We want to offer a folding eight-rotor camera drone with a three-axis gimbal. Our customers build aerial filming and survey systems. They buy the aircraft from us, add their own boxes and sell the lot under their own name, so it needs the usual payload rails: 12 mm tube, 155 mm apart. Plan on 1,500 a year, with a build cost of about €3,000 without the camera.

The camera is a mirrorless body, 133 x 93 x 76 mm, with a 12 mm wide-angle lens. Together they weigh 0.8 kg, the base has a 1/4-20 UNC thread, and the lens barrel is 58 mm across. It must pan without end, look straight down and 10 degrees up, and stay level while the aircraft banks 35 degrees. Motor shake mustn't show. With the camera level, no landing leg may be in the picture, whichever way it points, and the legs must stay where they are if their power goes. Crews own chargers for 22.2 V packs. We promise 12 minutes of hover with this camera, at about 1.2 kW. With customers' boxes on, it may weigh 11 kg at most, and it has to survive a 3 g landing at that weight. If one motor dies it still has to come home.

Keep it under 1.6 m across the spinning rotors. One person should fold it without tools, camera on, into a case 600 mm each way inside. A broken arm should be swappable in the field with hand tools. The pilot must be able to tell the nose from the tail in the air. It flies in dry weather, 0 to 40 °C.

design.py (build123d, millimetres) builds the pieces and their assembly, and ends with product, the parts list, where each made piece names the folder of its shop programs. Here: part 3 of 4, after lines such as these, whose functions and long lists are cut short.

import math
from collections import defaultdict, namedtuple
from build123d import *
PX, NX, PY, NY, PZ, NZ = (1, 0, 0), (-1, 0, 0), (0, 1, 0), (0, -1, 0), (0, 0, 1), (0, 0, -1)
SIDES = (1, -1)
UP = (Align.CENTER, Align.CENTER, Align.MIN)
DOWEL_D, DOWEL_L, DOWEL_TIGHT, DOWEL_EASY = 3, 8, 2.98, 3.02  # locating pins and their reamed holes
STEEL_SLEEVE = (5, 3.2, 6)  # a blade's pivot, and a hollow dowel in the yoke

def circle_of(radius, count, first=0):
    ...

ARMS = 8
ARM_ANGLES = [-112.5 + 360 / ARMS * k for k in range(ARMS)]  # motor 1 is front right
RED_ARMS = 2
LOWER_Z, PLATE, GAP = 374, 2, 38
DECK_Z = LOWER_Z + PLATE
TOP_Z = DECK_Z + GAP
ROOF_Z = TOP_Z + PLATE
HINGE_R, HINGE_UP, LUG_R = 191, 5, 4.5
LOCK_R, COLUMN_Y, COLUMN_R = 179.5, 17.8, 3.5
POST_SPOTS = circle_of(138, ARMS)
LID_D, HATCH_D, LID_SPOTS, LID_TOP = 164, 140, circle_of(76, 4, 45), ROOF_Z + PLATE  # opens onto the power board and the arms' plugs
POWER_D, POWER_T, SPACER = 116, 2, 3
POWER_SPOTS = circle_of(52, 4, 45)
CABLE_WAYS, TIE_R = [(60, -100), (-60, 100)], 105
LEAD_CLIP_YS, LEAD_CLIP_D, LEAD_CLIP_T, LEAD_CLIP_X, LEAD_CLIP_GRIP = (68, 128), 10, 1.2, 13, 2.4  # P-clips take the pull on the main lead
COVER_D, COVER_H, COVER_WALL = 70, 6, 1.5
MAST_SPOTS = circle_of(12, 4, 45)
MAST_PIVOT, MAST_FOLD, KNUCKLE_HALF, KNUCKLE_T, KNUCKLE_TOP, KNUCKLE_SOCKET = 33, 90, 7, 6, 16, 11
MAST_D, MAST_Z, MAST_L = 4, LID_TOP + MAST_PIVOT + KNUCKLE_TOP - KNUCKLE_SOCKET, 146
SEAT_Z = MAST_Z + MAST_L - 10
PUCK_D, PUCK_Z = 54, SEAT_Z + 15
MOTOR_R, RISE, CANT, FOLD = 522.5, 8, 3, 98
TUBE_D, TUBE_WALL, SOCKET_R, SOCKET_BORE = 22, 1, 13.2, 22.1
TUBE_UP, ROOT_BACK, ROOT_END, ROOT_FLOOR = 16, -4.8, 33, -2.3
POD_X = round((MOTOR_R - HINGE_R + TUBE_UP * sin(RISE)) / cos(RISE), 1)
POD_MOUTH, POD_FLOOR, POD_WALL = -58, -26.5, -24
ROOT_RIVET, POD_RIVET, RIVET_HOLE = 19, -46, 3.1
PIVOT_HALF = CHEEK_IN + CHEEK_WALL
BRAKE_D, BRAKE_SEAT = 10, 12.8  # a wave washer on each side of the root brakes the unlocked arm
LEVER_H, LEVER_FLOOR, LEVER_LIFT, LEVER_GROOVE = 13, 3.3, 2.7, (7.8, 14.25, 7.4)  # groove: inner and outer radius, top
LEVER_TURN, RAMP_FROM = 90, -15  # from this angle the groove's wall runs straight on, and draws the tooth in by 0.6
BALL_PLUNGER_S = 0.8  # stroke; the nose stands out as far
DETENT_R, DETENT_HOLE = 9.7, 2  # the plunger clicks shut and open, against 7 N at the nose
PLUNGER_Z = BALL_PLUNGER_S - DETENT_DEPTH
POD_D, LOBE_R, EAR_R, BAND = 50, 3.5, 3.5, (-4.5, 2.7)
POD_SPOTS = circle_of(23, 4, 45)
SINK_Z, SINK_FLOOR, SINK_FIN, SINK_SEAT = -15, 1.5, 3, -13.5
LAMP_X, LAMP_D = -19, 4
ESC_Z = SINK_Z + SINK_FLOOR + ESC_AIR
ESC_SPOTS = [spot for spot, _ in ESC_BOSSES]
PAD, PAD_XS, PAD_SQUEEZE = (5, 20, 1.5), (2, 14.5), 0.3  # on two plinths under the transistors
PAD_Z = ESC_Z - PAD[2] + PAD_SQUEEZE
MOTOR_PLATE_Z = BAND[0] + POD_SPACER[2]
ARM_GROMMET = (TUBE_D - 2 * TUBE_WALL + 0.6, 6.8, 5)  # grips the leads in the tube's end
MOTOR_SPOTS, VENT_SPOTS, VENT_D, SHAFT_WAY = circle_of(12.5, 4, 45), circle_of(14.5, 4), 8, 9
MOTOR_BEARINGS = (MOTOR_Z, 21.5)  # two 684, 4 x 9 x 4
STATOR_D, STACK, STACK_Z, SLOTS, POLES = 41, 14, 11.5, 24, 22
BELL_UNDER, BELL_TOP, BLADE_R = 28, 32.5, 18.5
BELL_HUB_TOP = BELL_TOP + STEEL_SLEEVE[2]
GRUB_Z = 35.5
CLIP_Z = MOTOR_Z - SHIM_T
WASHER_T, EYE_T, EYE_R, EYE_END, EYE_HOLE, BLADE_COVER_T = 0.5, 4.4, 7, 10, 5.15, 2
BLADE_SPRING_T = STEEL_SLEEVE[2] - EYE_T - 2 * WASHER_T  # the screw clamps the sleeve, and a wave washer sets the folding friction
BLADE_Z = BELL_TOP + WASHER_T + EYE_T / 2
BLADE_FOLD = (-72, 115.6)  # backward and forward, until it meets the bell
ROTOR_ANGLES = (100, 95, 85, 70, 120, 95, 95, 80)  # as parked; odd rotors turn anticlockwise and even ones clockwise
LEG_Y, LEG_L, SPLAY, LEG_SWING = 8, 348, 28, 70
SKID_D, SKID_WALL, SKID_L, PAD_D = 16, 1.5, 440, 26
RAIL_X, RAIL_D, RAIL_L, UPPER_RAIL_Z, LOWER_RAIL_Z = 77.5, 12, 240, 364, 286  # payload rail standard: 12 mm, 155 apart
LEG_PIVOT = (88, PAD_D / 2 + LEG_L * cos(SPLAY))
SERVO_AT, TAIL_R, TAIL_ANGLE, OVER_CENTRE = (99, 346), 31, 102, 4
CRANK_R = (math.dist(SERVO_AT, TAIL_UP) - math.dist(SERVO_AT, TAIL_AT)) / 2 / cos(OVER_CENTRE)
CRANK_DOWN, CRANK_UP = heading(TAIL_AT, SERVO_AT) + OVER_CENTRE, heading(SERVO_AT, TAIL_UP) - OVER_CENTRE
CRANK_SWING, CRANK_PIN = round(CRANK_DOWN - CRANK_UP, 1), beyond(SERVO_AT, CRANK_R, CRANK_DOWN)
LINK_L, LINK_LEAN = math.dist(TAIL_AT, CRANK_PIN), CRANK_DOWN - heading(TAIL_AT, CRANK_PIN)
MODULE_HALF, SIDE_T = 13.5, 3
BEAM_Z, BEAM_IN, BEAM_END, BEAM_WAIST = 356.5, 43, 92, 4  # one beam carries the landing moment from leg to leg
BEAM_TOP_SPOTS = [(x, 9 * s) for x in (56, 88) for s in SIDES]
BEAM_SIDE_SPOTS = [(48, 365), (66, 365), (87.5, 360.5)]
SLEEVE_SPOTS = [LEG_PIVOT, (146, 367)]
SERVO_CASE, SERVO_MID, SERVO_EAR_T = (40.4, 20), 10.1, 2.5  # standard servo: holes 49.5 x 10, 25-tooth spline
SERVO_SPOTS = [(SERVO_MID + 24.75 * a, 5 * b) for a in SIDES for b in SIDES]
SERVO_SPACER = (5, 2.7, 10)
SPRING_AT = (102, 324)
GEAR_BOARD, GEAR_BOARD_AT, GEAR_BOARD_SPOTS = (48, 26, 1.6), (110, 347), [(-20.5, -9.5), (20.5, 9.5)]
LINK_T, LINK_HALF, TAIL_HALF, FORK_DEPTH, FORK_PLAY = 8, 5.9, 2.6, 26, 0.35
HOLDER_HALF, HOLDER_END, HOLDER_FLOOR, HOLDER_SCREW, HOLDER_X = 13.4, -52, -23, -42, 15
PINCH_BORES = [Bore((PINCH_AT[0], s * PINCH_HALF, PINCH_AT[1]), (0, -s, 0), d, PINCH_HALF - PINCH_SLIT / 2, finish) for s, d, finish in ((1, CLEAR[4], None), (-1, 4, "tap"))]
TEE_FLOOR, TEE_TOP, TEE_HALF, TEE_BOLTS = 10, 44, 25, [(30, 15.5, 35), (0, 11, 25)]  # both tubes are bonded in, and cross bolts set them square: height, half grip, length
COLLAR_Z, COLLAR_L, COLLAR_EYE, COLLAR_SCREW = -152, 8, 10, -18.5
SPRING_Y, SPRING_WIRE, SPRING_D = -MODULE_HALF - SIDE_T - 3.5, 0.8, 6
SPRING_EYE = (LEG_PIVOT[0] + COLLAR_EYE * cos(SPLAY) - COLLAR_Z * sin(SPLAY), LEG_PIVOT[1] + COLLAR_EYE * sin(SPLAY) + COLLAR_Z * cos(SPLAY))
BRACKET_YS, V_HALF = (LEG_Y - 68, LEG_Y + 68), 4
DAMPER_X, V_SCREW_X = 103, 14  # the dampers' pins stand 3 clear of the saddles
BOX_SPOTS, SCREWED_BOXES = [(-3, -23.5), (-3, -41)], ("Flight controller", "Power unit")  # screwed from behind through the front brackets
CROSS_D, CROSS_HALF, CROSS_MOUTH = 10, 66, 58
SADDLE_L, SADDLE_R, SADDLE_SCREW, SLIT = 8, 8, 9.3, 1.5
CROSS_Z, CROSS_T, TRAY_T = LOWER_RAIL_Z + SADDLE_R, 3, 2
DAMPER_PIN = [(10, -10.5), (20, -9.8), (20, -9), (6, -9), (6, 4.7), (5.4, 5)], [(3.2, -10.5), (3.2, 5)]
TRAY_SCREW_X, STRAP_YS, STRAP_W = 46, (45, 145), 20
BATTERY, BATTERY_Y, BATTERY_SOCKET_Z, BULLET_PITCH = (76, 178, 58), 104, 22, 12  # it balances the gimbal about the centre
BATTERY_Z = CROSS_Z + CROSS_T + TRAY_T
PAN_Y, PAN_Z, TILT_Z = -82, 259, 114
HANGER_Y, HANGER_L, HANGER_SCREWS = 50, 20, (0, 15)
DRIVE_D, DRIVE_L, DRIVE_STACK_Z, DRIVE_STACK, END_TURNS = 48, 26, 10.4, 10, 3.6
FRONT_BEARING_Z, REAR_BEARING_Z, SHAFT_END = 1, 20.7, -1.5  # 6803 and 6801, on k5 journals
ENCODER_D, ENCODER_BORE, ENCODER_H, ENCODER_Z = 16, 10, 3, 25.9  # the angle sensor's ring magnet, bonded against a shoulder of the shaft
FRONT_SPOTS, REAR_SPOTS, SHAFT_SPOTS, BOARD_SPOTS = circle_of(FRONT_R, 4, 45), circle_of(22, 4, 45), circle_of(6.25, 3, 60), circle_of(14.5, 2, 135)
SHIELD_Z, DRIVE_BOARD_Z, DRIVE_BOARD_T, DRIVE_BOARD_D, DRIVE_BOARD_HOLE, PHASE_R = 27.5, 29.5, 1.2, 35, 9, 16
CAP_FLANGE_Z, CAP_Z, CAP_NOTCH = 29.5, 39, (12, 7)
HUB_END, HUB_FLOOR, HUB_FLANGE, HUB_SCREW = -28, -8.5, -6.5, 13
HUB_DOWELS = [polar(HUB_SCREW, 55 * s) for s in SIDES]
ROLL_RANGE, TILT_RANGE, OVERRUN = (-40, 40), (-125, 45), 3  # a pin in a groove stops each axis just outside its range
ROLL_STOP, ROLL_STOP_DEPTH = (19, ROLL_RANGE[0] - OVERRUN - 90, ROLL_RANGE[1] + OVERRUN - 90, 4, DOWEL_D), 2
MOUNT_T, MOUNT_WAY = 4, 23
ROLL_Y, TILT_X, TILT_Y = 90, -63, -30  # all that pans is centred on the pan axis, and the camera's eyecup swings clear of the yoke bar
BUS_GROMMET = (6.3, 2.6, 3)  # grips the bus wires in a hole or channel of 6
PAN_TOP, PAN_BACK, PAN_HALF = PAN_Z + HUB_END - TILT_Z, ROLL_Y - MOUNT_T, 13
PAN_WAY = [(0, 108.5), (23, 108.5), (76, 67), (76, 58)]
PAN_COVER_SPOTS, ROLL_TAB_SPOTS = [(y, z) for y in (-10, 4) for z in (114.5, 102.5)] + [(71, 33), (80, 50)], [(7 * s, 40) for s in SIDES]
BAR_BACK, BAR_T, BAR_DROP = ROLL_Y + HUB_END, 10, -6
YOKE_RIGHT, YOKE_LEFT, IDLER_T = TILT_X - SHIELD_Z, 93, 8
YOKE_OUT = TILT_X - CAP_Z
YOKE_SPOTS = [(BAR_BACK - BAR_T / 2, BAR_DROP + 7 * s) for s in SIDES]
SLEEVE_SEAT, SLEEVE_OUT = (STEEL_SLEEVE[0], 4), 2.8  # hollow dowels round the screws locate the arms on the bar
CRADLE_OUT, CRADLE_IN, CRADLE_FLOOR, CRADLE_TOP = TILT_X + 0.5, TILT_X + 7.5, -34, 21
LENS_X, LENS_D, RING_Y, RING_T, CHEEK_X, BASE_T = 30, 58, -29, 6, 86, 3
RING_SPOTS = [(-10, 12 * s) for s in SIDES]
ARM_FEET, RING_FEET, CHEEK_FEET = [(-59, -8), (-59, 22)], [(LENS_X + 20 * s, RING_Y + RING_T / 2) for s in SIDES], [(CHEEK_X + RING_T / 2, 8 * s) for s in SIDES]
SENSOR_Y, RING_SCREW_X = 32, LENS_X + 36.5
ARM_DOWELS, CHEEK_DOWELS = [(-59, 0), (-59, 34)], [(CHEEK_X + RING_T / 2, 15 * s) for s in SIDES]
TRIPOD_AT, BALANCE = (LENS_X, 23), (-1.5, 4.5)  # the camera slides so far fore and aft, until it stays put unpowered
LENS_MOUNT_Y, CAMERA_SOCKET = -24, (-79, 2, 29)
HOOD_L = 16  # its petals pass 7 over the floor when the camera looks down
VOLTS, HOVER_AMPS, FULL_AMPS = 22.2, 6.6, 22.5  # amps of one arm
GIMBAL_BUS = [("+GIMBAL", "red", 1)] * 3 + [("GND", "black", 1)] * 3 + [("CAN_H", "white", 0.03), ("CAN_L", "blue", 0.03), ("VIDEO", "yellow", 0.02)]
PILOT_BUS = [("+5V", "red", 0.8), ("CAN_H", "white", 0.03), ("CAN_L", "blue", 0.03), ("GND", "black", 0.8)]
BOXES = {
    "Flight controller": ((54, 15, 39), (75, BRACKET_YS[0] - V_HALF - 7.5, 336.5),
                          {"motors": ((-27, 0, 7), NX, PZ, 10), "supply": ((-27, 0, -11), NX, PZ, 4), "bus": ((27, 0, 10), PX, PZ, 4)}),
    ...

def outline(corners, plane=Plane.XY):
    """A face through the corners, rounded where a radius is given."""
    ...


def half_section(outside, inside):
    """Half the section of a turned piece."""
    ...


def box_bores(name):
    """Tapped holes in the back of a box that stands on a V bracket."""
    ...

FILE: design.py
def make_camera():
    with BuildPart() as camera:
        plan = [(-79, 24, 8), (-79, -44, 14), (-47, -44, 12), (-43, -18, 5), (54, -18, 10), (54, 24, 8)]
        extrude(outline(plan, Plane.XY.offset(CRADLE_FLOOR)), 72)
        fillet(camera.edges().group_by(Axis.Z)[-1], 4)
        hump = [(34, 32, -36, 23), (47, 26, -40, 26), (54, 18, -26, 24)]  # finder and flash: height, half width, front, back
        loft([outline([(-w, a, 7), (w, a, 7), (w, b, 5), (-w, b, 5)], Plane.XY.offset(z)) for z, w, a, b in hump], ruled=True)
        with Locations((0, 8, 54)):  # hot shoe
            Box(21, 19, 3, align=UP)
        with Locations((0, 8, 55)):
            Box(14, 19, 2, align=UP, mode=Mode.SUBTRACT)
        with BuildSketch(Plane.XZ.offset(-22)), Locations((0, 41)):  # eyecup
            RectangleRounded(34, 22, 6)
        extrude(amount=-10)
        for x, y, d, high in ((-45, 6, 21, 7), (43, 6, 18, 7), (-63, -19, 16, 4), (-63, -33, 10, 3), (-68, 12, 14, 3)):  # dials and shutter button
            with Locations((x, y, 36)):
                Cylinder(d / 2, high + 2, align=UP)
        with Locations((3, 24, -2)):  # screen
            Box(82, 3, 54)
        with Locations(Plane((0, LENS_MOUNT_Y, 0), z_dir=PY)):  # Micro Four Thirds mount
            Cylinder(30, 7, align=UP)
            Cylinder(20, 12, align=UP, mode=Mode.SUBTRACT)
        with Locations(CAMERA_SOCKET):  # micro USB: video and shutter
            Box(12, 2.6, 7.6, mode=Mode.SUBTRACT)
        with Locations((0, 0, CRADLE_FLOOR)):
            Cylinder(6.35 / 2, 7, align=UP, mode=Mode.SUBTRACT)
    return camera.part


def make_lens():
    """Origin on the mount, Z forward."""
    with BuildPart() as lens:
        revolve(outline([(0, -5), (20, -5), (20, 0), (LENS_D / 2, 0), (LENS_D / 2, 36), (31.5, 38), (31.5, 68), (30, 70), (30, 82), (28, 82), (28, 94), (23, 94), (19, 89), (0, 89)], Plane.XZ), Axis.Z)
        with Locations((0, 0, 53)), PolarLocations(31.5, 36):  # ribs of the focus ring
            Box(1.2, 2, 24, mode=Mode.SUBTRACT)
    return lens.part

def make_front_element():
    with BuildPart() as glass:
        revolve(outline([(0, 0), (18, 0), (18, 1), (8, 4, 30), (0, 4)], Plane.XZ), Axis.Z)
    return glass.part


def make_lens_hood():
    with BuildPart() as hood:
        revolve(half_section([(61, 0), (62, 8), (64, HOOD_L)], [(55.95, 0), (55.95, 6), (59, 7), (61, HOOD_L)]), Axis.Z)
        for angle in (45, 135):  # four petals
            extrude(outline([(-21, HOOD_L + 1), (0, 8, 12), (21, HOOD_L + 1)], Plane.XZ.rotated((0, 0, angle))), 40, both=True, mode=Mode.SUBTRACT)
    return hood.part


# ======== Where each copy sits, what it moves with, and the order of fitting
# Every metal thread without a lock nut gets medium thread locker, put in the hole to keep it off the plastics.

PLACES, BODIES = defaultdict(list), defaultdict(list)
JOINS, JOINTS, STOPS, LOOPS, FOLLOWERS, SPRINGS, DRIVES, HARNESSES, ORDER = [], [], [], [], [], [], [], [], []
WORLD = Location()
GIMBAL = Pos(0, PAN_Y, TILT_Z)
CRADLE = GIMBAL * Pos(0, TILT_Y)
CAMERA = CRADLE * Pos(*TRIPOD_AT)
MODULES = {"left": Pos(0, LEG_Y), "right": Pos(0, LEG_Y) * Rot(Z=180)}


def point(place, *p):
    return [round(v, 3) for v in (place * Pos(*(p or (0, 0, 0)))).position]


def way(place, direction=PZ):
    return [round(v, 6) for v in (place * Pos(*direction)).position - place.position]


def facing(at, z, x=None):
    """A place whose Z points along z."""
    return Location(Plane(at, x_dir=x, z_dir=z))


def copy(piece, place, body):
    PLACES[piece].append(place)
    BODIES[body].append(f"{piece}-{len(PLACES[piece])}")
    return BODIES[body][-1]


def fit(steps, piece, places, body="frame", come=PZ, travel=60):
    """Puts one copy or several in one step; they come from that side of their own frame."""
    many = isinstance(places, list)
    names = [copy(piece, p, body) for p in (places if many else [places])]
    steps.append({"put": names, "from": way(places[0] if many else places, come), "travel": travel} if steps else {"put": names})
    return names if many else names[0]


def fit_unit(steps, parts, place, come=PZ, travel=60):
    """Puts the parts of one bought unit, given as (piece, body)."""
    names = [copy(piece, place, body) for piece, body in parts]
    steps.append({"put": names, "from": way(place, come), "travel": travel})
    return names


def fit_group(steps, name, own, come, travel):
    steps += [{"group": name, "steps": own}, {"put": [f"@{name}"], "from": list(come), "travel": travel}]


def fit_bearing(steps, size, place, seat, seat_body, shaft_body, come):
    outer, inner = fit_unit(steps, [(f"Bearing {size} outer", seat_body), (f"Bearing {size} inner", shaft_body)], place, come)
    JOINS.append([outer, seat, "press"])
    return inner


def press_dowels(steps, into, places, body):
    JOINS.extend([dowel, into, "press"] for dowel in fit(steps, "Dowel 3x8", places, body, travel=20))


def hinge(name, on, moves, place, axis=PZ, **more):
    JOINTS.append({"name": name, "type": "hinge", "on": on, "moves": moves, "at": point(place), "axis": way(place, axis), **more})


def screw_through(steps, size, length, heads, grip):
    """Button screws with lock nuts."""
    fit(steps, f"Button screw M{size}x{length}", heads)
    fit(steps, f"Lock nut M{size}", [h * facing((0, 0, -grip), NZ) for h in heads], travel=15)


def build_motor(pod, n):
    """No press works through the balls. A tube through the empty lower seat backs the upper inner ring while the shaft goes in.
    The lower bearing follows, pressed on both rings at once, with the base's flange in a collet and the shaft's top on an anvil."""
    steps, arm, rotor = [], f"arm {n}", f"rotor {n}"
    lower_seat, upper_seat = (pod * Pos(Z=z) for z in MOTOR_BEARINGS)
    base = fit(steps, "Motor base", pod, arm)
    upper = fit_bearing(steps, 684, upper_seat, base, arm, rotor, PZ)
    stator = fit(steps, "Motor stator", pod, arm)
    spin, own = pod * Rot(Z=ROTOR_ANGLES[n - 1]), []
    bell = fit(own, "Bell", spin, rotor)
    ring, magnets, shaft = (fit(own, piece, spin, rotor, NZ) for piece in ("Rotor ring", "Magnet ring", "Motor shaft"))
    fit(own, "Set screw M2.5x3", spin * facing((0, 5, GRUB_Z), PY), rotor)
    fit_group(steps, f"bell {n}", own, way(pod), 60)
    lower = fit_bearing(steps, 684, lower_seat, base, arm, rotor, NZ)
    fit(steps, "Shim washer", spin * Pos(Z=CLIP_Z), rotor, NZ)
    fit(steps, "E-clip", spin * Pos(Z=CLIP_Z - 0.6), rotor, NX, 40)
    fit(steps, "Motor plate", pod * Pos(Z=MOTOR_PLATE_Z), arm, NZ)
    fit(steps, "Button screw M3x6", [pod * facing((x, y, MOTOR_PLATE_Z), NZ) for x, y in MOTOR_SPOTS], arm)
    JOINS.extend([[stator, base, "glue"], [ring, bell, "glue"], [magnets, ring, "glue"], [shaft, bell, "press"], [upper, shaft, "press"], [lower, shaft, "press"]])
    hinge(rotor, arm, rotor, pod * Pos(Z=STACK_Z), PZ if n % 2 else NZ)
    DRIVES.append({"joint": rotor, "by": [stator, magnets], "rated": 0.35, "peak": 0.54, "speed": 53280})  # 8880 rpm unloaded; 25 N of thrust at about 8000
    return steps, spin, bell


def build_arm(n):
    arm, hand, red = f"arm {n}", 1 if n % 2 else -1, " red" * (n <= RED_ARMS)
    turn = "CCW" if hand > 0 else "CW"
    at = Rot(Z=ARM_ANGLES[n - 1]) * Pos(HINGE_R, 0, DECK_Z + HINGE_UP) * Rot(Y=-RISE)
    pod = at * Pos(POD_X, 0, TUBE_UP) * Rot(X=hand * CANT)
    stowed = {f"lock {n}": 90, f"rotor {n}": hand * (90 - ROTOR_ANGLES[n - 1]), f"blade {n}a": 90 if hand > 0 else -60, f"blade {n}b": -60 if hand > 0 else 90}
    hinge(f"fold {n}", "frame", arm, at, PY, range=[0, FOLD], after=stowed, holds_by=[f"Lock lever-{n}", f"Arm root{red}-{n if red else n - RED_ARMS}"])
    steps = []
    tube = fit(steps, f"Arm tube {turn}", at * facing((ROOT_FLOOR, 0, TUBE_UP), PX, PY), arm)
    grommet = fit(steps, "Arm grommet", pod * facing((POD_FLOOR - ARM_GROMMET[2], 0, 0), PX), arm)
    root, housing = fit(steps, f"Arm root{red}", at, arm, NX), fit(steps, f"Motor housing{red}", pod, arm, PX)
    for s in SIDES:
        for place, socket in ((at * facing((ROOT_RIVET, s * SOCKET_R, TUBE_UP), (0, s, 0)), root), (pod * facing((POD_RIVET, 0, s * SOCKET_R), (0, 0, s)), housing)):
            JOINS.append([fit(steps, "Blind rivet", place, arm, travel=20), socket, "stake"])
    fit(steps, "Pod spacer", [pod * Pos(x, y, BAND[0]) for x, y in POD_SPOTS], arm)
    fit(steps, "Motor gasket", [pod * Pos(x, y, BAND[1]) for x, y in POD_SPOTS], arm)
    motor, spin, bell = build_motor(pod, n)
    fit_group(steps, f"motor {n}", motor, way(pod), 60)
    fit(steps, "Speed controller", pod * Pos(Z=ESC_Z), arm, NZ)  # threaded on its leads, which are soldered from below and clipped to 1.5
    fit(steps, "Tapping screw 2.2x6.5", [pod * facing((x, y, ESC_Z), NZ) for x, y in ESC_SPOTS], arm)
    own = []
    sink, pads = fit(own, "Heat sink", pod, arm), fit(own, "Thermal pad", [pod * Pos(x, 0, PAD_Z) for x in PAD_XS], arm)
    JOINS.append([fit(own, "Light pipe", pod * Pos(LAMP_X, 0, SINK_Z), arm, NZ), sink, "glue"])
    fit_group(steps, f"heat sink {n}", own, way(pod, NZ), 40)
    fit(steps, "Bright screw M2.5x20", [pod * facing((x, y, SINK_SEAT), NZ) for x, y in POD_SPOTS], arm)
    rotor, pivots = f"rotor {n}", [spin * Rot(Z=a) * Pos(BLADE_R, 0) for a in (0, 180)]
    fit(steps, "Steel sleeve", [p * Pos(Z=BELL_TOP) for p in pivots], rotor)
    washers = fit(steps, "Blade washer", [p * Pos(Z=BELL_TOP) for p in pivots], rotor)
    for pivot, washer, letter in zip(pivots, washers, "ab"):
        name, eye = f"blade {n}{letter}", pivot * Pos(Z=BLADE_Z)
        blade = fit(steps, f"Blade {turn}", eye, name)
        hinge(name, rotor, name, eye, (0, 0, hand), range=list(BLADE_FOLD), holds_by=[washer, blade])
        STOPS.extend({"joint": name, "at": end, "between": [blade, bell]} for end in BLADE_FOLD)
    fit(steps, "Blade washer", [p * Pos(Z=BLADE_Z + EYE_T / 2) for p in pivots], rotor)
    fit(steps, "Blade wave washer", [p * Pos(Z=BELL_HUB_TOP - BLADE_SPRING_T) for p in pivots], rotor)
    fit(steps, f"Blade cover{red}", spin * Pos(Z=BELL_HUB_TOP), rotor)
    fit(steps, "Bright screw M3x12", [p * Pos(Z=BELL_HUB_TOP + BLADE_COVER_T) for p in pivots], rotor)
    JOINS.extend([[grommet, tube, "press"], [tube, root, "glue"], [tube, housing, "glue"], *([pad, sink, "glue"] for pad in pads)])
    fit_group(ORDER, arm, steps, way(at, PX), 100)
    fit(ORDER, "Brake washer", [at * facing((0, s * BRAKE_SEAT, 0), (0, s, 0), NZ) for s in SIDES], come=PX, travel=20)
    fit(ORDER, "Hinge sleeve", at * facing((0, -PIVOT_HALF, 0), PY), travel=40)
    fit(ORDER, "Button screw M4x35", at * facing((0, PIVOT_HALF, 0), PY), travel=40)
    fit(ORDER, "Nut M4", at * Rot(Y=RISE) * facing((0, -PIVOT_HALF, 0), NY, PX), travel=15)
    STOPS.extend([{"joint": f"fold {n}", "at": 0, "between": [root, f"Hinge bracket-{n}"]}, {"joint": f"fold {n}", "at": FOLD, "between": [root, "Lower plate-1"]}])
    return at, pod, grommet


def leg_place(module):
    return module * Pos(LEG_PIVOT[0], 0, LEG_PIVOT[1]) * Rot(Y=-SPLAY)


def build_retract(steps, side, beam):
    at, outer = MODULES[side], MODULE_HALF + SIDE_T
    crank, link, leg = f"{side} crank", f"{side} link", f"{side} leg"
    plate = fit(steps, "Servo plate", at * facing((0, outer, 0), NY, PX), come=NZ)
    bushes = [at * facing((SERVO_AT[0], s * MODULE_HALF, SERVO_AT[1]), (0, -s, 0)) for s in SIDES]
    JOINS.append([fit(steps, "Crank bush", bushes[0]), plate, "press"])
    fit(steps, "Sleeve", [at * facing((x, MODULE_HALF, z), NY) for x, z in SLEEVE_SPOTS])
    fit(steps, "Button screw M3x8", [at * facing((x, outer, z), PY) for x, z in BEAM_SIDE_SPOTS + SLEEVE_SPOTS])
    arm, own = at * facing((SERVO_AT[0], 0, SERVO_AT[1]), NY, PX) * Rot(Z=CRANK_DOWN), []
    pin = arm * Pos(CRANK_R, 0)
    tail = pin * Rot(Z=-LINK_LEAN) * Pos(-LINK_L, 0)
    fit(own, "Leg holder", leg_place(at), leg)
    rod = fit(own, "Link", tail * facing((0, -LINK_T / 2, 0), PY, PX), link, PX)
    JOINS.append([fit(own, "Dowel 4x12", tail * Pos(Z=-6), link), rod, "press"])
    fork = fit(own, "Crank", arm, crank, PY)
    JOINS.append([fit(own, "Dowel 4x20", pin * Pos(Z=-10), link), rod, "press"])
    fit_group(steps, f"{side} linkage", own, way(arm), 60)
    own = []
    plate = fit(own, "Spring plate", at * facing((0, -MODULE_HALF, 0), NY, PX))
    JOINS.append([fit(own, "Crank bush", bushes[1]), plate, "press"])
    fit_group(steps, f"{side} spring plate", own, way(arm), 60)
    fit(steps, "Button screw M3x8", [at * facing((x, -outer, z), NY) for x, z in BEAM_SIDE_SPOTS + SLEEVE_SPOTS])
    servo = at * facing((SERVO_AT[0], outer + SERVO_SPACER[2] + SERVO_EAR_T, SERVO_AT[1]), NY, PX)
    fit(steps, "Servo spacer", [servo * Pos(x, y, SERVO_EAR_T) for x, y in SERVO_SPOTS], come=NZ)
    case, output = fit_unit(steps, [("Servo case", "frame"), ("Servo output", crank)], servo, NZ)
    fit(steps, "Button screw M2.5x16", [servo * facing((x, y, 0), NZ) for x, y in SERVO_SPOTS])
    if side == "left":
        seat = at * facing((GEAR_BOARD_AT[0], -outer, GEAR_BOARD_AT[1]), NY, PX)
        fit(steps, "Spacer", [seat * Pos(x, y) for x, y in GEAR_BOARD_SPOTS])
        fit(steps, "Retract board", seat * Pos(Z=SPACER))
        fit(steps, "Button screw M2.5x8", [seat * Pos(x, y, SPACER + GEAR_BOARD[2]) for x, y in GEAR_BOARD_SPOTS])
    hinge(f"{side} retract", "frame", crank, arm, NZ, range=[0, CRANK_SWING])
    STOPS.extend({"joint": f"{side} retract", "at": end, "between": [fork, stop]} for end, stop in ((0, rod), (CRANK_SWING, beam)))
    hinge(link, crank, link, pin)
    hinge(leg, "frame", leg, leg_place(at), NY, range=[0, LEG_SWING])
    LOOPS.append({"between": [link, leg], "at": point(tail), "axis": way(tail)})
    DRIVES.append({"joint": f"{side} retract", "by": [case, output], "rated": 1, "peak": 3, "speed": 60})


def build_leg(side):
    at, leg, steps = MODULES[side], f"{side} leg", []
    foot = leg_place(at) * facing((0, 0, -LEG_L), PX, PY)
    tee = fit(steps, "T joint", foot, leg)
    skid = fit(steps, "Skid", foot * facing((-SKID_L / 2, 0, 0), PX, PZ), leg, travel=260)
    tube = fit(steps, "Leg tube", leg_place(at) * Pos(Z=TEE_FLOOR - LEG_L), leg)
    JOINS.extend([held, tee, "glue"] for held in (skid, tube))
    for y, half, length in TEE_BOLTS:
        fit(steps, f"Cap screw M2.5x{length}", foot * Pos(0, y, half), leg)
        fit(steps, "Lock nut M2.5", foot * facing((0, y, -half), NZ), leg)
    for s in SIDES:
        JOINS.append([fit(steps, "Skid pad", foot * facing((s * SKID_L / 2, 0, 0), (s, 0, 0)), leg), skid, "press"])
    ring = leg_place(at) * Pos(Z=COLLAR_Z)
    JOINS.append([fit(steps, "Collar", ring, leg, travel=160), tube, "clamp"])
    fit(steps, "Button screw M2.5x8", ring * facing((COLLAR_SCREW, 4.5, 0), PY), leg)
    fit_group(ORDER, leg, steps, way(ring, NZ), 60)
    fit(ORDER, "Button screw M3x8", leg_place(at) * facing((-HOLDER_X, 0, HOLDER_SCREW), NX), leg, travel=20)
    fit(ORDER, "Button screw M4x16", leg_place(at) * facing(PINCH_BORES[0].at, PY), leg, travel=25)
    JOINS.append([BODIES[leg][0], tube, "clamp"])
    posts = [(at * facing((x, -MODULE_HALF - SIDE_T, z), NY), body) for (x, z), body in ((SPRING_AT, "frame"), (SPRING_EYE, leg))]
    for place, body in posts:
        fit(ORDER, "Spring post", place, body, travel=20)
    top, low = Vector(SPRING_AT[0], SPRING_Y, SPRING_AT[1]), Vector(SPRING_EYE[0], SPRING_Y, SPRING_EYE[1])
    spring = fit(ORDER, "Leg spring", at * facing(top, low - top, Vector(PY).cross(low - top)), leg, come=NY, travel=20)
    for place, body in posts:
        fit(ORDER, "Button screw M3x8", place * Pos(Z=5), body, travel=20)
    SPRINGS.append({"copy": spring, "from": ["frame", point(at, *top)], "to": [leg, point(at, *low)]})


def fit_box(steps, name, onto, come=PZ, body="frame"):
    JOINS.append([fit(steps, name, Pos(*BOXES[name][1]), body, come), onto, "glue"])  # foam tape


def build_hub():
    plate = fit(ORDER, "Lower plate", Pos(Z=LOWER_Z))
    fit(ORDER, "Post", [Pos(x, y, DECK_Z) for x, y in POST_SPOTS + LID_SPOTS])
    fit(ORDER, "Button screw M3x8", [facing((x, y, LOWER_Z), NZ) for x, y in POST_SPOTS + LID_SPOTS])
    fit(ORDER, "Hinge bracket", [Rot(Z=a) * Pos(LOCK_R, 0, DECK_Z) for a in ARM_ANGLES])
    inserts = fit(ORDER, "Insert M3", [Rot(Z=a) * Pos(LOCK_R, 0, TOP_Z) for a in ARM_ANGLES])
    JOINS.extend([insert, f"Hinge bracket-{k + 1}", "press"] for k, insert in enumerate(inserts))  # their knurls are melted in
    fit(ORDER, "Tapping screw 2.9x9.5", [Rot(Z=a) * facing((LOCK_R, s * COLUMN_Y, LOWER_Z), NZ) for a in ARM_ANGLES for s in SIDES])
    for x, y in CABLE_WAYS:
        JOINS.append([fit(ORDER, "Plate grommet", Pos(x, y, LOWER_Z)), plate, "snap"])
    fit(ORDER, "Lead clip", [facing((0, y, LOWER_Z), NZ, PX) for y in LEAD_CLIP_YS])
    screw_through(ORDER, 4, 10, [Pos(LEAD_CLIP_X, y, DECK_Z) for y in LEAD_CLIP_YS], PLATE + LEAD_CLIP_GRIP)
    gear = []
    beam = fit(gear, "Gear beam", Pos(0, LEG_Y))
    for side in MODULES:
        build_retract(gear, side, beam)
    for at, box, front in zip(MODULES.values(), SCREWED_BOXES, (-1, 1)):
        rail = fit(gear, "Rail", at * facing((RAIL_X, -RAIL_L / 2, UPPER_RAIL_Z), PY), travel=170)
        JOINS.append([rail, beam, "glue"])
        for s, y in zip((-1, 1), BRACKET_YS):
            place, own = at * facing((RAIL_X, y - LEG_Y, UPPER_RAIL_Z), NY, PX), []
            fit(own if s == front else gear, "V bracket", place, come=(0, 0, -s), travel=80)
            if s == front:
                seat = Pos(*BOXES[box][1])
                fit(own, box, seat, come=NY)
                fit(own, "Button screw M3x12", [seat * facing(b.at, PY) * Pos(Z=2 * V_HALF) for b in box_bores(box)])
                fit_group(gear, f"{box.lower()} bracket", own, NY, 80)
            JOINS.append([fit(gear, "Rail cap", at * facing((RAIL_X, s * RAIL_L / 2, UPPER_RAIL_Z), (0, s, 0))), rail, "press"])
    fit_group(ORDER, "retracts", gear, NZ, 60)
    fit(ORDER, "Button screw M3x8", [at * Pos(x, y, DECK_Z) for at in MODULES.values() for x, y in BEAM_TOP_SPOTS])
    fit(ORDER, "Tapping screw 2.9x9.5", [Pos(s * (RAIL_X + V_SCREW_X), y, DECK_Z) for s in SIDES for y in BRACKET_YS])
    fit(ORDER, "Spacer", [Pos(x, y, DECK_Z) for x, y in POWER_SPOTS])
    own, top = [], DECK_Z + SPACER + POWER_T
    fit(own, "Power board", Pos(Z=top - POWER_T))
    fit(own, "Terminal cover", Pos(Z=top))
    screw_through(own, 3, 12, [Pos(Z=top + COVER_H)], COVER_H + POWER_T)
    fit_group(ORDER, "power board", own, PZ, 60)
    screw_through(ORDER, 3, 12, [Pos(x, y, top) for x, y in POWER_SPOTS], top - LOWER_Z)
    fit_box(ORDER, "Inertial unit", plate)
    panel = fit(ORDER, "Receiver plate", facing((0, BRACKET_YS[1] + V_HALF + PLATE, 0), NY, PX), come=NZ)
    JOINS.append([panel, "V bracket-3", "glue"])
    fit_box(ORDER, "Receiver", panel, PY)


def close_hub():
    roof = fit(ORDER, "Top plate", Pos(Z=TOP_Z))
    steps = []
    plate, foot = fit(steps, "Centre lid", Pos(Z=ROOF_Z)), fit(steps, "Mast foot", Pos(Z=LID_TOP))
    fit(steps, "Button screw M2.5x5", [facing((x, y, ROOF_Z), NZ) for x, y in MAST_SPOTS])
    own, pivot = [], facing((0, KNUCKLE_T / 2, LID_TOP + MAST_PIVOT), NY, PX)
    knuckle = fit(own, "Mast knuckle", pivot, "mast")
    rod, seat, puck = (fit(own, piece, Pos(Z=z), "mast") for piece, z in (("Mast rod", MAST_Z), ("Puck seat", SEAT_Z), ("GPS puck", PUCK_Z)))
    JOINS.extend([[rod, knuckle, "glue"], [seat, rod, "glue"], [puck, seat, "glue"]])
    fit_group(steps, "mast", own, NY, 40)
    knob = fit(steps, "Thumb screw", pivot * Pos(Z=KNUCKLE_T), travel=25)
    hinge("mast", "frame", "mast", pivot, NZ, range=[0, MAST_FOLD], holds_by=[knob, knuckle])
    STOPS.extend({"joint": "mast", "at": end, "between": [knuckle, foot]} for end in (0, MAST_FOLD))
    fit_box(steps, "Bus hub", foot, PY)
    fit_box(steps, "Status lamp", plate)
    fit_group(ORDER, "lid", steps, PZ, 60)
    fit(ORDER, "Button screw M3x10", [Pos(x, y, LID_TOP) for x, y in LID_SPOTS])
    fit(ORDER, "Button screw M3x8", [Pos(x, y, ROOF_Z) for x, y in POST_SPOTS])
    locks = [Rot(Z=a) * Pos(LOCK_R, 0, ROOF_Z) for a in ARM_ANGLES]
    fit(ORDER, "Tapping screw 2.9x9.5", [at * Pos(0, s * COLUMN_Y) for at in locks for s in SIDES])
    for n, at in enumerate(locks, 1):
        own, lock, detent = [], f"lock {n}", f"detent {n}"
        lever, plunger = fit(own, "Lock lever", at, lock), at * facing((-DETENT_R, 0, PLUNGER_Z), NZ, PX)
        _, ball = fit_unit(own, [("Plunger body", lock), ("Plunger ball", detent)], plunger, NZ, 25)
        fit_group(ORDER, lock, own, PZ, 60)
        fit(ORDER, "Wave washer", at * Pos(Z=LEVER_FLOOR))
        hinge(lock, "frame", lock, at * Pos(Z=2), range=[0, LEVER_TURN], holds_by=[ball, roof])
        STOPS.extend({"joint": lock, "at": end, "between": [lever, roof]} for end in (0, LEVER_TURN))
        JOINTS.append({"name": detent, "type": "slide", "on": lock, "moves": detent, "at": point(plunger), "axis": PZ, "range": [0, BALL_PLUNGER_S]})
        FOLLOWERS.append({"joint": detent, "between": [ball, roof], "toward": -1})
    fit(ORDER, "Shoulder screw", [at * Pos(Z=-PLATE) for at in locks])


def build_payload_frame():
    steps, deck = [], CROSS_Z + CROSS_T
    fit(steps, "Battery tray", Pos(Z=deck))
    plates = fit(steps, "Cross plate", [Pos(0, y, CROSS_Z) for y in BRACKET_YS], come=NZ)
    screw_through(steps, 3, 10, [Pos(s * TRAY_SCREW_X, y, BATTERY_Z) for s in SIDES for y in BRACKET_YS], CROSS_T + TRAY_T)
    corners = [Pos(s * DAMPER_X, y, CROSS_Z) for y in BRACKET_YS for s in SIDES]
    for k, damper in enumerate(fit(steps, "Damper", corners, come=NZ)):
        JOINS.append([damper, plates[k // 2], "snap"])
    front = PAN_Y - HANGER_Y - HANGER_L / 2
    ladder, rails = [], []
    for y in (PAN_Y + HANGER_Y, PAN_Y - HANGER_Y):
        own, places = [] if rails else ladder, [Pos(0, y, LOWER_RAIL_Z) * Rot(Z=a) * Pos(RAIL_X, 0) for a in (0, 180)]
        tube = fit(own, "Cross tube", facing((-CROSS_HALF, y, LOWER_RAIL_Z), PX))
        hangers = [fit(own, "Hanger", place, come=PX) for place in places]
        if rails:
            for k, saddle_y in enumerate(BRACKET_YS):
                saddles = fit(ladder, "Saddle", [Pos(0, saddle_y, LOWER_RAIL_Z) * Rot(Z=a) * Pos(RAIL_X, 0) for a in (0, 180)], come=PY if k else NY, travel=100)
                JOINS.extend([saddle, rail, "clamp"] for saddle, rail in zip(saddles, rails))
            fit_group(ladder, "front hangers", own, NY, 60)
        else:
            rails = fit(ladder, "Rail", [facing((s * RAIL_X, front, LOWER_RAIL_Z), PY) for s in SIDES], travel=140)
        JOINS.extend([hanger, held, "glue"] for hanger, rail in zip(hangers, rails) for held in (tube, rail))
    fit_group(steps, "lower rails", ladder, NZ, 60)
    for s, rail in zip(SIDES, rails):
        for a, length in zip(SIDES, (8, 12)):
            fit(steps, f"Button screw M2.5x{length}", [Pos(s * (RAIL_X + a * SADDLE_SCREW), y, deck) for y in BRACKET_YS])
        JOINS.append([fit(steps, "Rail cap", facing((s * RAIL_X, front + RAIL_L, LOWER_RAIL_Z), PY)), rail, "press"])
    fit_group(ORDER, "payload frame", steps, NZ, 60)
    fit(ORDER, "Damper pin", corners, come=NZ)
    fit(ORDER, "Tapping screw 2.9x25", [c * facing((0, 0, DAMPER_PIN[0][0][1]), NZ) for c in corners])


def build_drive(name, at, fixed, span, speed, clocked=0):
    """One direct drive of the gimbal, up to its board."""
    steps = []
    housing = fit(steps, "Drive housing", at, fixed)
    front = fit_bearing(steps, 6803, at * Pos(Z=FRONT_BEARING_Z), housing, fixed, name, PZ)
    stator, shaft = fit(steps, "Drive stator", at, fixed), fit(steps, "Drive shaft", at * Rot(Z=clocked), name)
    rotor = fit(steps, "Drive rotor", at * Pos(Z=DRIVE_STACK_Z), name)
    _, rear = fit_unit(steps, [("Bearing 6801 outer", fixed), ("Bearing 6801 inner", name)], at * Pos(Z=REAR_BEARING_Z))
    own = []
    shield = fit(own, "End shield", at, fixed)
    fit(own, "Preload washer", at * Pos(Z=REAR_BEARING_Z + 5), fixed, NZ)
    JOINS.append([fit(own, "Lead bush", at * Pos(PHASE_R, 0, SHIELD_Z - 2.5), fixed), shield, "press"])
    fit_group(steps, f"{name} shield", own, way(at), 40)
    magnet = fit(steps, "Encoder magnet", at * Pos(Z=ENCODER_Z), name)
    fit(steps, "Board spacer", [at * Pos(x, y, SHIELD_Z) for x, y in BOARD_SPOTS], fixed)
    board = fit(steps, "Drive board", at * Pos(Z=DRIVE_BOARD_Z), fixed)
    fit(steps, "Cap screw M2x6", [at * Pos(x, y, DRIVE_BOARD_Z + DRIVE_BOARD_T) for x, y in BOARD_SPOTS], fixed)
    JOINS.extend([[stator, housing, "glue"], [rotor, shaft, "glue"], [magnet, shaft, "glue"], [front, shaft, "press"], [rear, shaft, "press"]])
    if name == "pan":
        still, turning = fit_unit(steps, [("Slip ring stator", fixed), ("Slip ring rotor", name)], at)
        JOINS.extend([[still, board, "glue"], [turning, shaft, "glue"]])
    if name != "tilt":
        mount = fit(steps, *(("Top frame", at * Pos(Z=-MOUNT_T), fixed, NZ) if name == "pan" else ("Roll plate", at * facing((0, 0, 0), NZ, NY), fixed)))
        fit(steps, "Button screw M2.5x8", [at * facing((x, y, -MOUNT_T), NZ) for x, y in FRONT_SPOTS], fixed)
        if name == "roll":
            press_dowels(steps, mount, [at * facing((ROLL_STOP[0], 0, 0), NZ)], fixed)
        own = []
        hub = fit(own, "Output hub", at * Rot(Z=clocked), name)
        press_dowels(own, hub, [at * Rot(Z=clocked) * facing((x, y, HUB_END + DOWEL_L / 2), NZ) for x, y in HUB_DOWELS], name)
        fit_group(steps, f"{name} hub", own, way(at, NZ), 40)
        fit(steps, "Cap screw M2.5x12", [at * Rot(Z=clocked) * facing((x, y, HUB_FLOOR), NZ) for x, y in SHAFT_SPOTS], name)
        if name == "pan":
            fit_box(steps, "Gimbal controller", mount)
    hinge(name, fixed, name, at * Pos(Z=DRIVE_STACK_Z), **({"range": list(span)} if span else {}))
    DRIVES.append({"joint": name, "by": [stator, rotor], "rated": 0.125, "peak": 0.37, "speed": speed})
    return steps


PAN_AT, ROLL_AT, TILT_AT = Pos(0, PAN_Y, PAN_Z), GIMBAL * facing((0, ROLL_Y, 0), PY, NZ), CRADLE * facing((TILT_X, 0, 0), NX, NY)


def build_gimbal():
    g, c = GIMBAL, CRADLE
    steps, roll, tilt = build_drive("pan", PAN_AT, "frame", None, 90), build_drive("roll", ROLL_AT, "pan", ROLL_RANGE, 30, 90), build_drive("tilt", TILT_AT, "roll", TILT_RANGE, 90)
    fit(tilt, "Cap screw M2.5x5", c * facing((TILT_X, *FRONT_SPOTS[0]), PX), "roll")  # its head is the tilt's stop
    own, pinned = [], CRADLE_FLOOR - BASE_T + DOWEL_L
    cradle = fit(own, "Cradle arm", c, "tilt")
    press_dowels(own, cradle, [c * facing((x, y, pinned), NZ) for x, y in ARM_DOWELS], "tilt")
    fit_group(tilt, "cradle arm", own, PX, 60)
    for piece, y in (("Bus grommet", 0), ("Lead bush", SENSOR_Y)):
        JOINS.append([fit(tilt, piece, c * facing((CRADLE_OUT + 1, y, 0), PX), "tilt"), cradle, "press"])
    fit(tilt, "Cap screw M2.5x8", [TILT_AT * facing((x, y, SHAFT_END - 3), NZ) for x, y in SHAFT_SPOTS], "tilt")
    fit_box(tilt, "Shutter module", cradle, NX, "tilt")
    fit(tilt, "Lens ring", c * facing((0, RING_Y + RING_T, 0), NY, PX), "tilt", NZ)
    fit(tilt, "Bright screw M3x10", [c * facing((x, RING_Y - 5, z), NY) for x, z in RING_SPOTS], "tilt")
    fit(tilt, "Camera plate", c * Pos(Z=CRADLE_FLOOR - BASE_T), "tilt", NZ)
    own = []
    cheek, pin = fit(own, "Cradle cheek", c * facing((CHEEK_X, 0, 0), PX, PY), "tilt"), fit(own, "Tilt pin", c * facing((CHEEK_X + RING_T, 0, 0), PX), "tilt")
    JOINS.append([pin, cheek, "press"])
    press_dowels(own, cheek, [c * facing((x, y, pinned), NZ) for x, y in CHEEK_DOWELS], "tilt")
    fit_group(tilt, "cheek", own, PZ, 60)
    fit(tilt, "Button screw M2.5x8", [c * facing((x, y, CRADLE_FLOOR - BASE_T), NZ) for x, y in ARM_FEET + RING_FEET + CHEEK_FEET], "tilt")
    fit_box(tilt, "Gimbal sensor", "Camera plate-1", NZ, "tilt")
    fit(tilt, "Camera", CAMERA, "tilt", travel=100)
    fit(tilt, "Tripod screw", c * facing((*TRIPOD_AT, CRADLE_FLOOR - BASE_T), NZ), "tilt")
    neck = fit(roll, "Pan arm", g, "pan", PZ, 80)
    for depth in (6.5, BUS_GROMMET[2]):  # one at each edge of the outlet
        JOINS.append([fit(roll, "Bus grommet", g * facing((-8, PAN_BACK - depth, 61), PY), "pan"), neck, "press"])
    fit(roll, "Button screw M3x10", [g * facing((x, ROLL_Y, z), PY) for x, z in ROLL_TAB_SPOTS], "pan")
    fit_box(roll, "Video transmitter", "Roll plate-1", PY, "pan")
    bar = fit(roll, "Yoke bar", g, "roll", NY)
    JOINS.append([fit(roll, "Bus grommet", g * facing((-12.5, BAR_BACK - 6, 0), NX, NY), "roll", PX), bar, "glue"])
    fit(roll, "Cap screw M3x14", [g * facing((0, BAR_BACK - BAR_T + 4, s * HUB_SCREW), NY) for s in SIDES], "roll")
    fit_group(steps, "roll drive", roll, NZ, 60)
    fit(steps, "Button screw M3x25", [g * facing((0, s * HUB_SCREW, PAN_TOP - 17), NZ) for s in SIDES], "pan", travel=40)
    fit(steps, "Pan arm cover", g * facing((-PAN_HALF - 1, 0, 0), PX, PY), "pan", NZ)
    fit(steps, "Cap screw M2x5", [g * facing((-PAN_HALF - 1, y, z), NX) for y, z in PAN_COVER_SPOTS], "pan")
    for x, out in ((YOKE_RIGHT, NX), (YOKE_LEFT, PX)):
        fit(steps, "Steel sleeve", [g * facing((x, y, z), out) * Pos(Z=SLEEVE_OUT - STEEL_SLEEVE[2]) for y, z in YOKE_SPOTS], "roll", travel=20)
    arm = fit(steps, "Motor arm", c, "roll", NX)
    fit(steps, "Button screw M3x20", [g * facing((YOKE_OUT, y, z), NX) for y, z in YOKE_SPOTS], "roll")
    fit_group(steps, "cradle", tilt, PX, 60)
    fit(steps, "Cap screw M2x20", [TILT_AT * Pos(x, y, CAP_Z) for x, y in REAR_SPOTS], "roll")
    JOINS.append([fit(steps, "Tilt cap", TILT_AT * Pos(Z=CAP_Z), "roll"), arm, "glue"])
    for at, body in ((PAN_AT, "frame"), (ROLL_AT, "pan")):
        fit(steps, "Drive cap", at, body)
        fit(steps, "Cap screw M2x10", [at * Pos(x, y, CAP_FLANGE_Z) for x, y in REAR_SPOTS], body)
    own = []
    fit(own, "Idler arm", c, "roll")
    _, ring = fit_unit(own, [("Bearing 688 outer", "roll"), ("Bearing 688 inner", "tilt")], c * facing((YOKE_LEFT, 0, 0), PX), NZ)
    fit_group(steps, "idler arm", own, PX, 60)
    JOINS.append([ring, pin, "press"])
    fit(steps, "Button screw M3x16", [g * facing((YOKE_LEFT + IDLER_T, y, z), PX) for y, z in YOKE_SPOTS], "roll")
    fit_group(ORDER, "gimbal", steps, NZ, 60)
    fit(ORDER, "Button screw M3x8", [facing((a * (RAIL_X + x), PAN_Y + b * HANGER_Y, PAN_Z - MOUNT_T), NZ) for a in SIDES for b in SIDES for x in HANGER_SCREWS], travel=20)
    mount = CAMERA * facing((0, LENS_MOUNT_Y, 0), NY, PX)
    lens, trim, glass, hood = (copy(piece, mount * Pos(Z=z), "tilt") for piece, z in (("Lens", 0), ("Lens ring red", 82), ("Lens glass", 89), ("Lens hood", 85)))
    ORDER.append({"put": [lens, trim, glass, hood], "from": way(mount), "travel": 60})
    JOINS.extend([["Lens ring-1", lens, "clamp"], [glass, lens, "glue"], [hood, lens, "press"]])
    fit(ORDER, "Button screw M2.5x8", c * Pos(RING_SCREW_X, RING_Y + RING_T / 2, 4.5), "tilt", travel=20)


BODIES["frame"] = []
build_hub()
ARM_PLACES = [build_arm(n) for n in range(1, ARMS + 1)]
close_hub()
for module_side in MODULES:
    build_leg(module_side)
build_payload_frame()
build_gimbal()
fit(ORDER, "Battery", Pos(0, BATTERY_Y, BATTERY_Z), come=PY, travel=220)
for strap_y in STRAP_YS:
    ORDER.append({"put": [copy("Battery strap", Pos(0, strap_y, BATTERY_Z), "frame")], "in_place": "wound"})
    JOINS.extend([ORDER[-1]["put"][0], held, "tie"] for held in ("Battery-1", "Battery tray-1"))  # drawn tight and shut by hook and loop

# ======== Wiring
# Rails: +BAT 22.2 V from the pack, 53 A in hover and 180 A for seconds, through a 30 A fuse for each arm to the eight speed controllers,
# each of which feeds its motor and limits its own current by a shunt; the arms' leads and plugs bear full thrust without end.
# +PMU (1 A fuse) to the power unit, whose +5V feeds the autopilot's bus: controller, inertial unit, receiver, GPS, lamp.
# +GIMBAL (3 A slow fuse) through the gimbal controller and the slip ring to the three drive boards, transmitter and sensor,
# on three wires and contacts a pole: 0.8 A at rated torque, 2.2 A with one axis blocked, 5 A with all three at their peak.
# Each drive board measures its current, and falls back to the rated one after two seconds.
# +RETRACT (1 A fuse) to the retract board, whose +6V feeds both servos. There is no switch: the battery is unplugged.


def on_board(board, ref, **more):
    return {"board": board, "ref": ref, **more}


def on_box(name, socket):
    _, centre, sockets = BOXES[name]
    mouth, out, row, plug = sockets[socket]
    return {"on": f"{name}-1", "by": plug if plug == "XT30" else f"JST GH {plug}", "at": point(Pos(*centre), *mouth), "out": out, "row": row}


def lead(unit, place, at, out, row, pitch):
    return {"on": unit, "by": "lead", "at": point(place, *at), "out": way(place, out), "row": way(place, row), "pitch": pitch}


def stuck(onto, place, at, along):
    return {"by": "tape", "on": onto, "at": point(place, *at), "along": way(place, along)}


def gripped(grommet, place, at, along):
    return {"by": grommet, "at": point(place, *at), "along": way(place, along)}


def wire_up(name, after, start, end, via, wires, size, cover=None, **holds):
    """A harness without branches, wired pin for pin."""
    run = ["a", *via, "b"]
    HARNESSES.append({"name": name, "after": after, "ends": {"a": start, "b": end}, "holds": holds, "runs": [{"via": run, "cover": cover} if cover else run],
                      "wires": [[net, f"a.{k}", f"b.{k}", f"{size} silicone {colour}", amps] for k, (net, colour, amps) in enumerate(wires, 1)]})


def phases(amps):
    return [(net, colour, amps) for net, colour in zip("UVW", ("red", "black", "blue"))]


def pair(net, amps):
    return [(net, "red", amps), ("GND", "black", amps)]

def wire_arm(n, at, pod, grommet):
    ray, esc = Rot(Z=ARM_ANGLES[n - 1]), f"Speed controller-{n}"
    hung = f"Nut M4-{n}"
    HARNESSES.append({
        "name": f"Arm {n}", "after": f"Motor gasket-{len(POD_SPOTS) * n}",
        "ends": {"power": on_board("Power board-1", f"J{n}", out=way(ray, PX), after=hung), "pulse": on_board("Power board-1", f"J{10 + n}", after=hung),
                 "esc": on_board(esc, "J1", out=way(pod, (-0.6, 0, 0.8)), row=way(pod, PY), after=esc)},
        "holds": {"fork": {"tie": "Lower plate-1", "at": point(ray, TIE_R, 0, DECK_Z + 3.9), "along": way(ray, PX), "after": hung},
                  "pod": gripped(grommet, pod, (POD_FLOOR - ARM_GROMMET[2] / 2, 0, 0), PX)},
        "runs": [["power", 30, "fork"], ["pulse", 50, "fork"], ["fork", 449, point(ray, 150, 0, DECK_Z + 30), point(at, 10, 0, TUBE_UP), point(pod, -60, 0, 0), "pod", 20, "esc"]],
        "wires": [["+BAT", "power.2", "esc.1", "AWG14 silicone red", FULL_AMPS], ["GND", "power.1", "esc.2", "AWG14 silicone black", FULL_AMPS],
                  [f"M{n}>PULSE", "pulse.1", "esc.3", "AWG28 silicone orange", 0.01], ["GND", "pulse.2", "esc.4", "AWG28 silicone brown", 0.01]]})
    vent = pod * Pos(*VENT_SPOTS[0], STACK_Z - 1.5)
    windings = {"on": f"Motor stator-{n}", "by": "lead", "at": point(vent), "out": way(pod, NZ), "pins": {str(k): point(vent, *spot) for k, spot in enumerate(circle_of(1.75, 3, -120), 1)}}
    wire_up(f"Motor {n}", esc, windings, on_board(esc, "J2", out=way(pod), row=way(pod, PY)), [21], phases(18.4), "AWG16")


def wire_hub():
    board, fitted = "Power board-1", "Receiver-1"
    pulses = [(f"M{n}", "orange", 0.01) for n in range(1, ARMS + 1)] + [("GEAR", "white", 0.01), ("GND", "black", 0.05)]
    wire_up("Pulses", fitted, on_box("Flight controller", "motors"), on_board(board, "J21"), [80], pulses, "AWG28", "braid")
    wire_up("Power unit feed", fitted, on_board(board, "J22"), on_box("Power unit", "in"), [75], pair("+PMU", 0.3), "AWG26")
    wire_up("Autopilot supply", fitted, on_box("Power unit", "out"), on_box("Flight controller", "supply"), [95], PILOT_BUS, "AWG28", "twisted")
    wire_up("Retract feed", fitted, on_board(board, "J24"), on_board("Retract board-1", "J1"), [85, [45, -30, 358], [77, -30, 356]], pair("+RETRACT", 0.6) + [("GEAR", "white", 0.01)], "AWG26")
    routes = (("left", "J2", [90, [54, 50, 349], "stay", 85, [50, -20, 350], [77, -33, 348]], stuck("Gear beam-1", WORLD, (BEAM_IN - 0.5, LEG_Y, BEAM_Z - 1.4), NY)),
              ("right", "J3", [100, [-62, -44, 348], "stay", 120, [60, -42, 347], [89, -36, 339]], stuck("Lower plate-1", WORLD, (0, -44, LOWER_Z - 1.4), PX)))
    for k, (side, ref, via, stay) in enumerate(routes, 1):
        case = lead(f"Servo case-{k}", MODULES[side], (SERVO_AT[0] - SERVO_MID, 51.7, SERVO_AT[1]), NX, PZ, 1.3)
        wires = [(f"PULSE_{side[0].upper()}", "orange", 0.01), ("+6V", "red", 1), (f"RETURN_{side[0].upper()}", "brown", 1)]
        wire_up(f"Servo {side}", fitted, case, on_board("Retract board-1", ref, keyed="marked L and R"), via, wires, "AWG26", stay=stay)
    under_rail, on_cover = UPPER_RAIL_Z - RAIL_D / 2 - 1.3, DECK_Z + SPACER + POWER_T + COVER_H + 1.8
    wire_up("Inertial bus", fitted, on_box("Flight controller", "bus"), on_box("Inertial unit", "out"), [65, [114, -82, 350], [88, -83, 354], "rail", 95, [68, -103, 358], [*CABLE_WAYS[0], 375], [42, -118, 392]], PILOT_BUS, "AWG28", "twisted",
            rail={"tie": "Rail-1", "at": [RAIL_X, -93, under_rail], "along": NY})
    hung = f"Nut M4-{ARMS}"
    wire_up("Receiver bus", hung, on_box("Inertial unit", "receiver"), on_box("Receiver", "bus"),
            [90, "middle", 100, [-7, 60, 388], "deck", 120, [-22, 112, 386], [-46, 108, 398], [*CABLE_WAYS[1], 375], [-68, 100, 358], "rail", 55, [-92, 122, 349]], PILOT_BUS, "AWG28", "twisted",
            middle=stuck("Terminal cover-1", WORLD, (-7, 0, on_cover - 0.4), PY), deck=stuck("Lower plate-1", WORLD, (-10, 96, DECK_Z + 1.4), PY),
            rail={"tie": "Rail-2", "at": [-RAIL_X, 110, under_rail], "along": PY})
    wire_up("Hub bus", hung, on_box("Inertial unit", "hub"), {**on_box("Bus hub", "out"), "after": "@lid"},
            [88, "middle", 165, [4, 65, 390], [-14, 94, TOP_Z + 1], "lid", 86, [-20, 34, 447], [-10, 20, 472]], PILOT_BUS, "AWG28", "sleeve",
            middle=stuck("Terminal cover-1", WORLD, (7, 0, on_cover), PY), lid={**stuck("Centre lid-1", WORLD, (-26, 58, LID_TOP + 1.8), NY), "after": "@lid"})
    wire_up("Lamp bus", "Status lamp-1", on_box("Bus hub", "lamp"), on_box("Status lamp", "bus"), [60, [26, -6, 428]], PILOT_BUS, "AWG28", "sleeve")
    wire_up("GPS lead", "Status lamp-1", lead("GPS puck-1", Rot(Z=-50), (PUCK_D / 2 - 4, 0, PUCK_Z), (-0.2, 0, -1), PY, 1), on_box("Bus hub", "gps"), [55, [9, -10, PUCK_Z - 20], "mast", 120], PILOT_BUS, "AWG28", "sleeve",
            mast={"tie": "Mast rod-1", "at": [3.6, 0, MAST_Z + 104], "along": NZ})
    wire_up("Gimbal feed", "@gimbal", on_board(board, "J23"), on_box("Gimbal controller", "in"), [135, [-12, -15, 300], [-25, -18, 272]], pair("+GIMBAL", 5)[::-1], "AWG22")
    wire_up("Gimbal link", "@gimbal", on_box("Power unit", "bus"), on_box("Gimbal controller", "bus"), [55], PILOT_BUS, "AWG28", "twisted")
    plug = {"on": "Battery-1", "by": "bullet", "pitch": BULLET_PITCH, "amps": 75, "mm2": 10, "keyed": "AS150 on plus, XT150 on minus",
            "at": [0, BATTERY_Y + BATTERY[1] / 2, BATTERY_Z + BATTERY_SOCKET_Z], "out": PY, "row": NX, "after": "Battery strap-2"}
    clips = {name: gripped(f"Lead clip-{k}", WORLD, (0, y, LOWER_Z - LEAD_CLIP_T - LEAD_CLIP_D / 2), PY) for k, (name, y) in enumerate(zip(("inner", "outer"), LEAD_CLIP_YS), 1)}
    wire_up("Main lead", fitted, on_board(board, "J20", out=NZ), plug, [59, [0, 36, 364], "inner", 61, "outer", 160, [0, 206, 366], [0, 237, 342]], pair("+BAT", ARMS * HOVER_AMPS + 1.5), "AWG8", **clips)


def wire_gimbal():
    """The bus wires are drawn through shafts and grommets before their housings go on."""
    g, c = GIMBAL, CRADLE
    for k, (name, at) in enumerate((("Pan", PAN_AT), ("Roll", ROLL_AT), ("Tilt", TILT_AT)), 1):
        board = f"Drive board-{k}"
        wire_up(f"{name} phases", board, lead(f"Drive stator-{k}", at, (PHASE_R, 0, DRIVE_STACK_Z + DRIVE_STACK + END_TURNS), PZ, PY, 1.2), on_board(board, "J3", out=way(at), row=way(at, PY)),
                [18, point(at, 13.3, 0, 35)], phases(0.6), "AWG30")
    wire_up("Pan bus", "Gimbal controller-1", on_box("Gimbal controller", "out"), on_board("Drive board-1", "J1"), [31], GIMBAL_BUS, "AWG30")
    wire_up("Slip ring lead", "Slip ring stator-1", on_board("Drive board-1", "J2"), lead("Slip ring stator-1", PAN_AT, (0, -2, DRIVE_BOARD_Z + DRIVE_BOARD_T + 0.6), (0, 0.8, 0.6), PX, 0.9), [11], GIMBAL_BUS, "AWG30")
    wire_up("Pan arm bus", "Button screw M3x25-1", lead("Slip ring rotor-1", PAN_AT, (0, 0, 10), NZ, PX, 0.9), {**on_box("Video transmitter", "in"), "fitted_in_place": True},
            [151, point(g, -1, 0, 118), *(point(g, -8, y, z) for y, z in ((12, 108.5), *PAN_WAY[1:3])), "outlet", 45, point(g, -26, ROLL_Y + 8, 54)], GIMBAL_BUS, "AWG30",
            outlet=gripped("Bus grommet-3", g, (-8, PAN_BACK - 1.5, 61), PY))
    wire_up("Roll bus", "Video transmitter-1", on_box("Video transmitter", "out"), on_board("Drive board-2", "J1"), [33], GIMBAL_BUS, "AWG30")
    wire_up("Yoke bus", "Button screw M3x20-1", on_board("Drive board-2", "J2", fitted_in_place=True), on_board("Drive board-3", "J1"),
            [85, point(g, 0, ROLL_Y + 24, 0), point(g, 0, BAR_BACK + 4, 0), "bar", 147, *(point(g, x, BAR_BACK - y, BAR_DROP) for x, y in ((-70, 6), (-90, 6), (-95, 14))), point(c, -95, 26, 0)], GIMBAL_BUS, "AWG30",
            bar=gripped("Bus grommet-4", g, (-14, BAR_BACK - 6, 0), NX))
    sensor = c * Pos(CRADLE_OUT, SENSOR_Y)
    wire_up("Cradle bus", "Shutter module-1", on_board("Drive board-3", "J2", fitted_in_place=True), lead("Shutter module-1", sensor, (0, 0, 0), PX, PZ, 0.3),
            [45, point(c, -88, 0, 0), "arm", 40, point(c, -54.5, SENSOR_Y / 2, 0)], GIMBAL_BUS, "AWG30", arm=gripped("Bus grommet-1", c, (CRADLE_OUT + 2.5, 0, 0), PX))
    wire_up("Gyro lead", "Gimbal sensor-1", on_box("Shutter module", "sensor"), on_box("Gimbal sensor", "bus"), [52, point(c, -65, SENSOR_Y - 1, -39), "plate", 55], PILOT_BUS, "AWG28", "sleeve",
            plate=stuck("Camera plate-1", c, (-40, 26, CRADLE_FLOOR - BASE_T - 1.7), PX))
    HARNESSES.append({
        "name": "Camera lead", "after": "Tripod screw-1",
        "ends": {"a": lead("Shutter module-1", sensor, (-4, 7, 2), PY, PZ, 0), "b": {"on": "Camera-1", "by": "micro USB", "at": point(CAMERA, *CAMERA_SOCKET), "out": NX, "row": PZ, "exit": PY}},
        "runs": [["a", 51, point(c, -64, SENSOR_Y + 19, 15), "b"]], "cables": [{"kind": "shutter and video cable", "d": 2.2, "from": "a", "to": "b", "amps": 0.05}]})


for number, places in enumerate(ARM_PLACES, 1):
    wire_arm(number, *places)
wire_hub()
wire_gimbal()

# ======== Bill of pieces

LAMINATE, NYLON, ALU, SHEET_ALU, PROFILE_ALU = "phenolic laminate", "PA6-GF30", "aluminium 6061-T6", "aluminium 5052-H32", "aluminium 6063-T6"
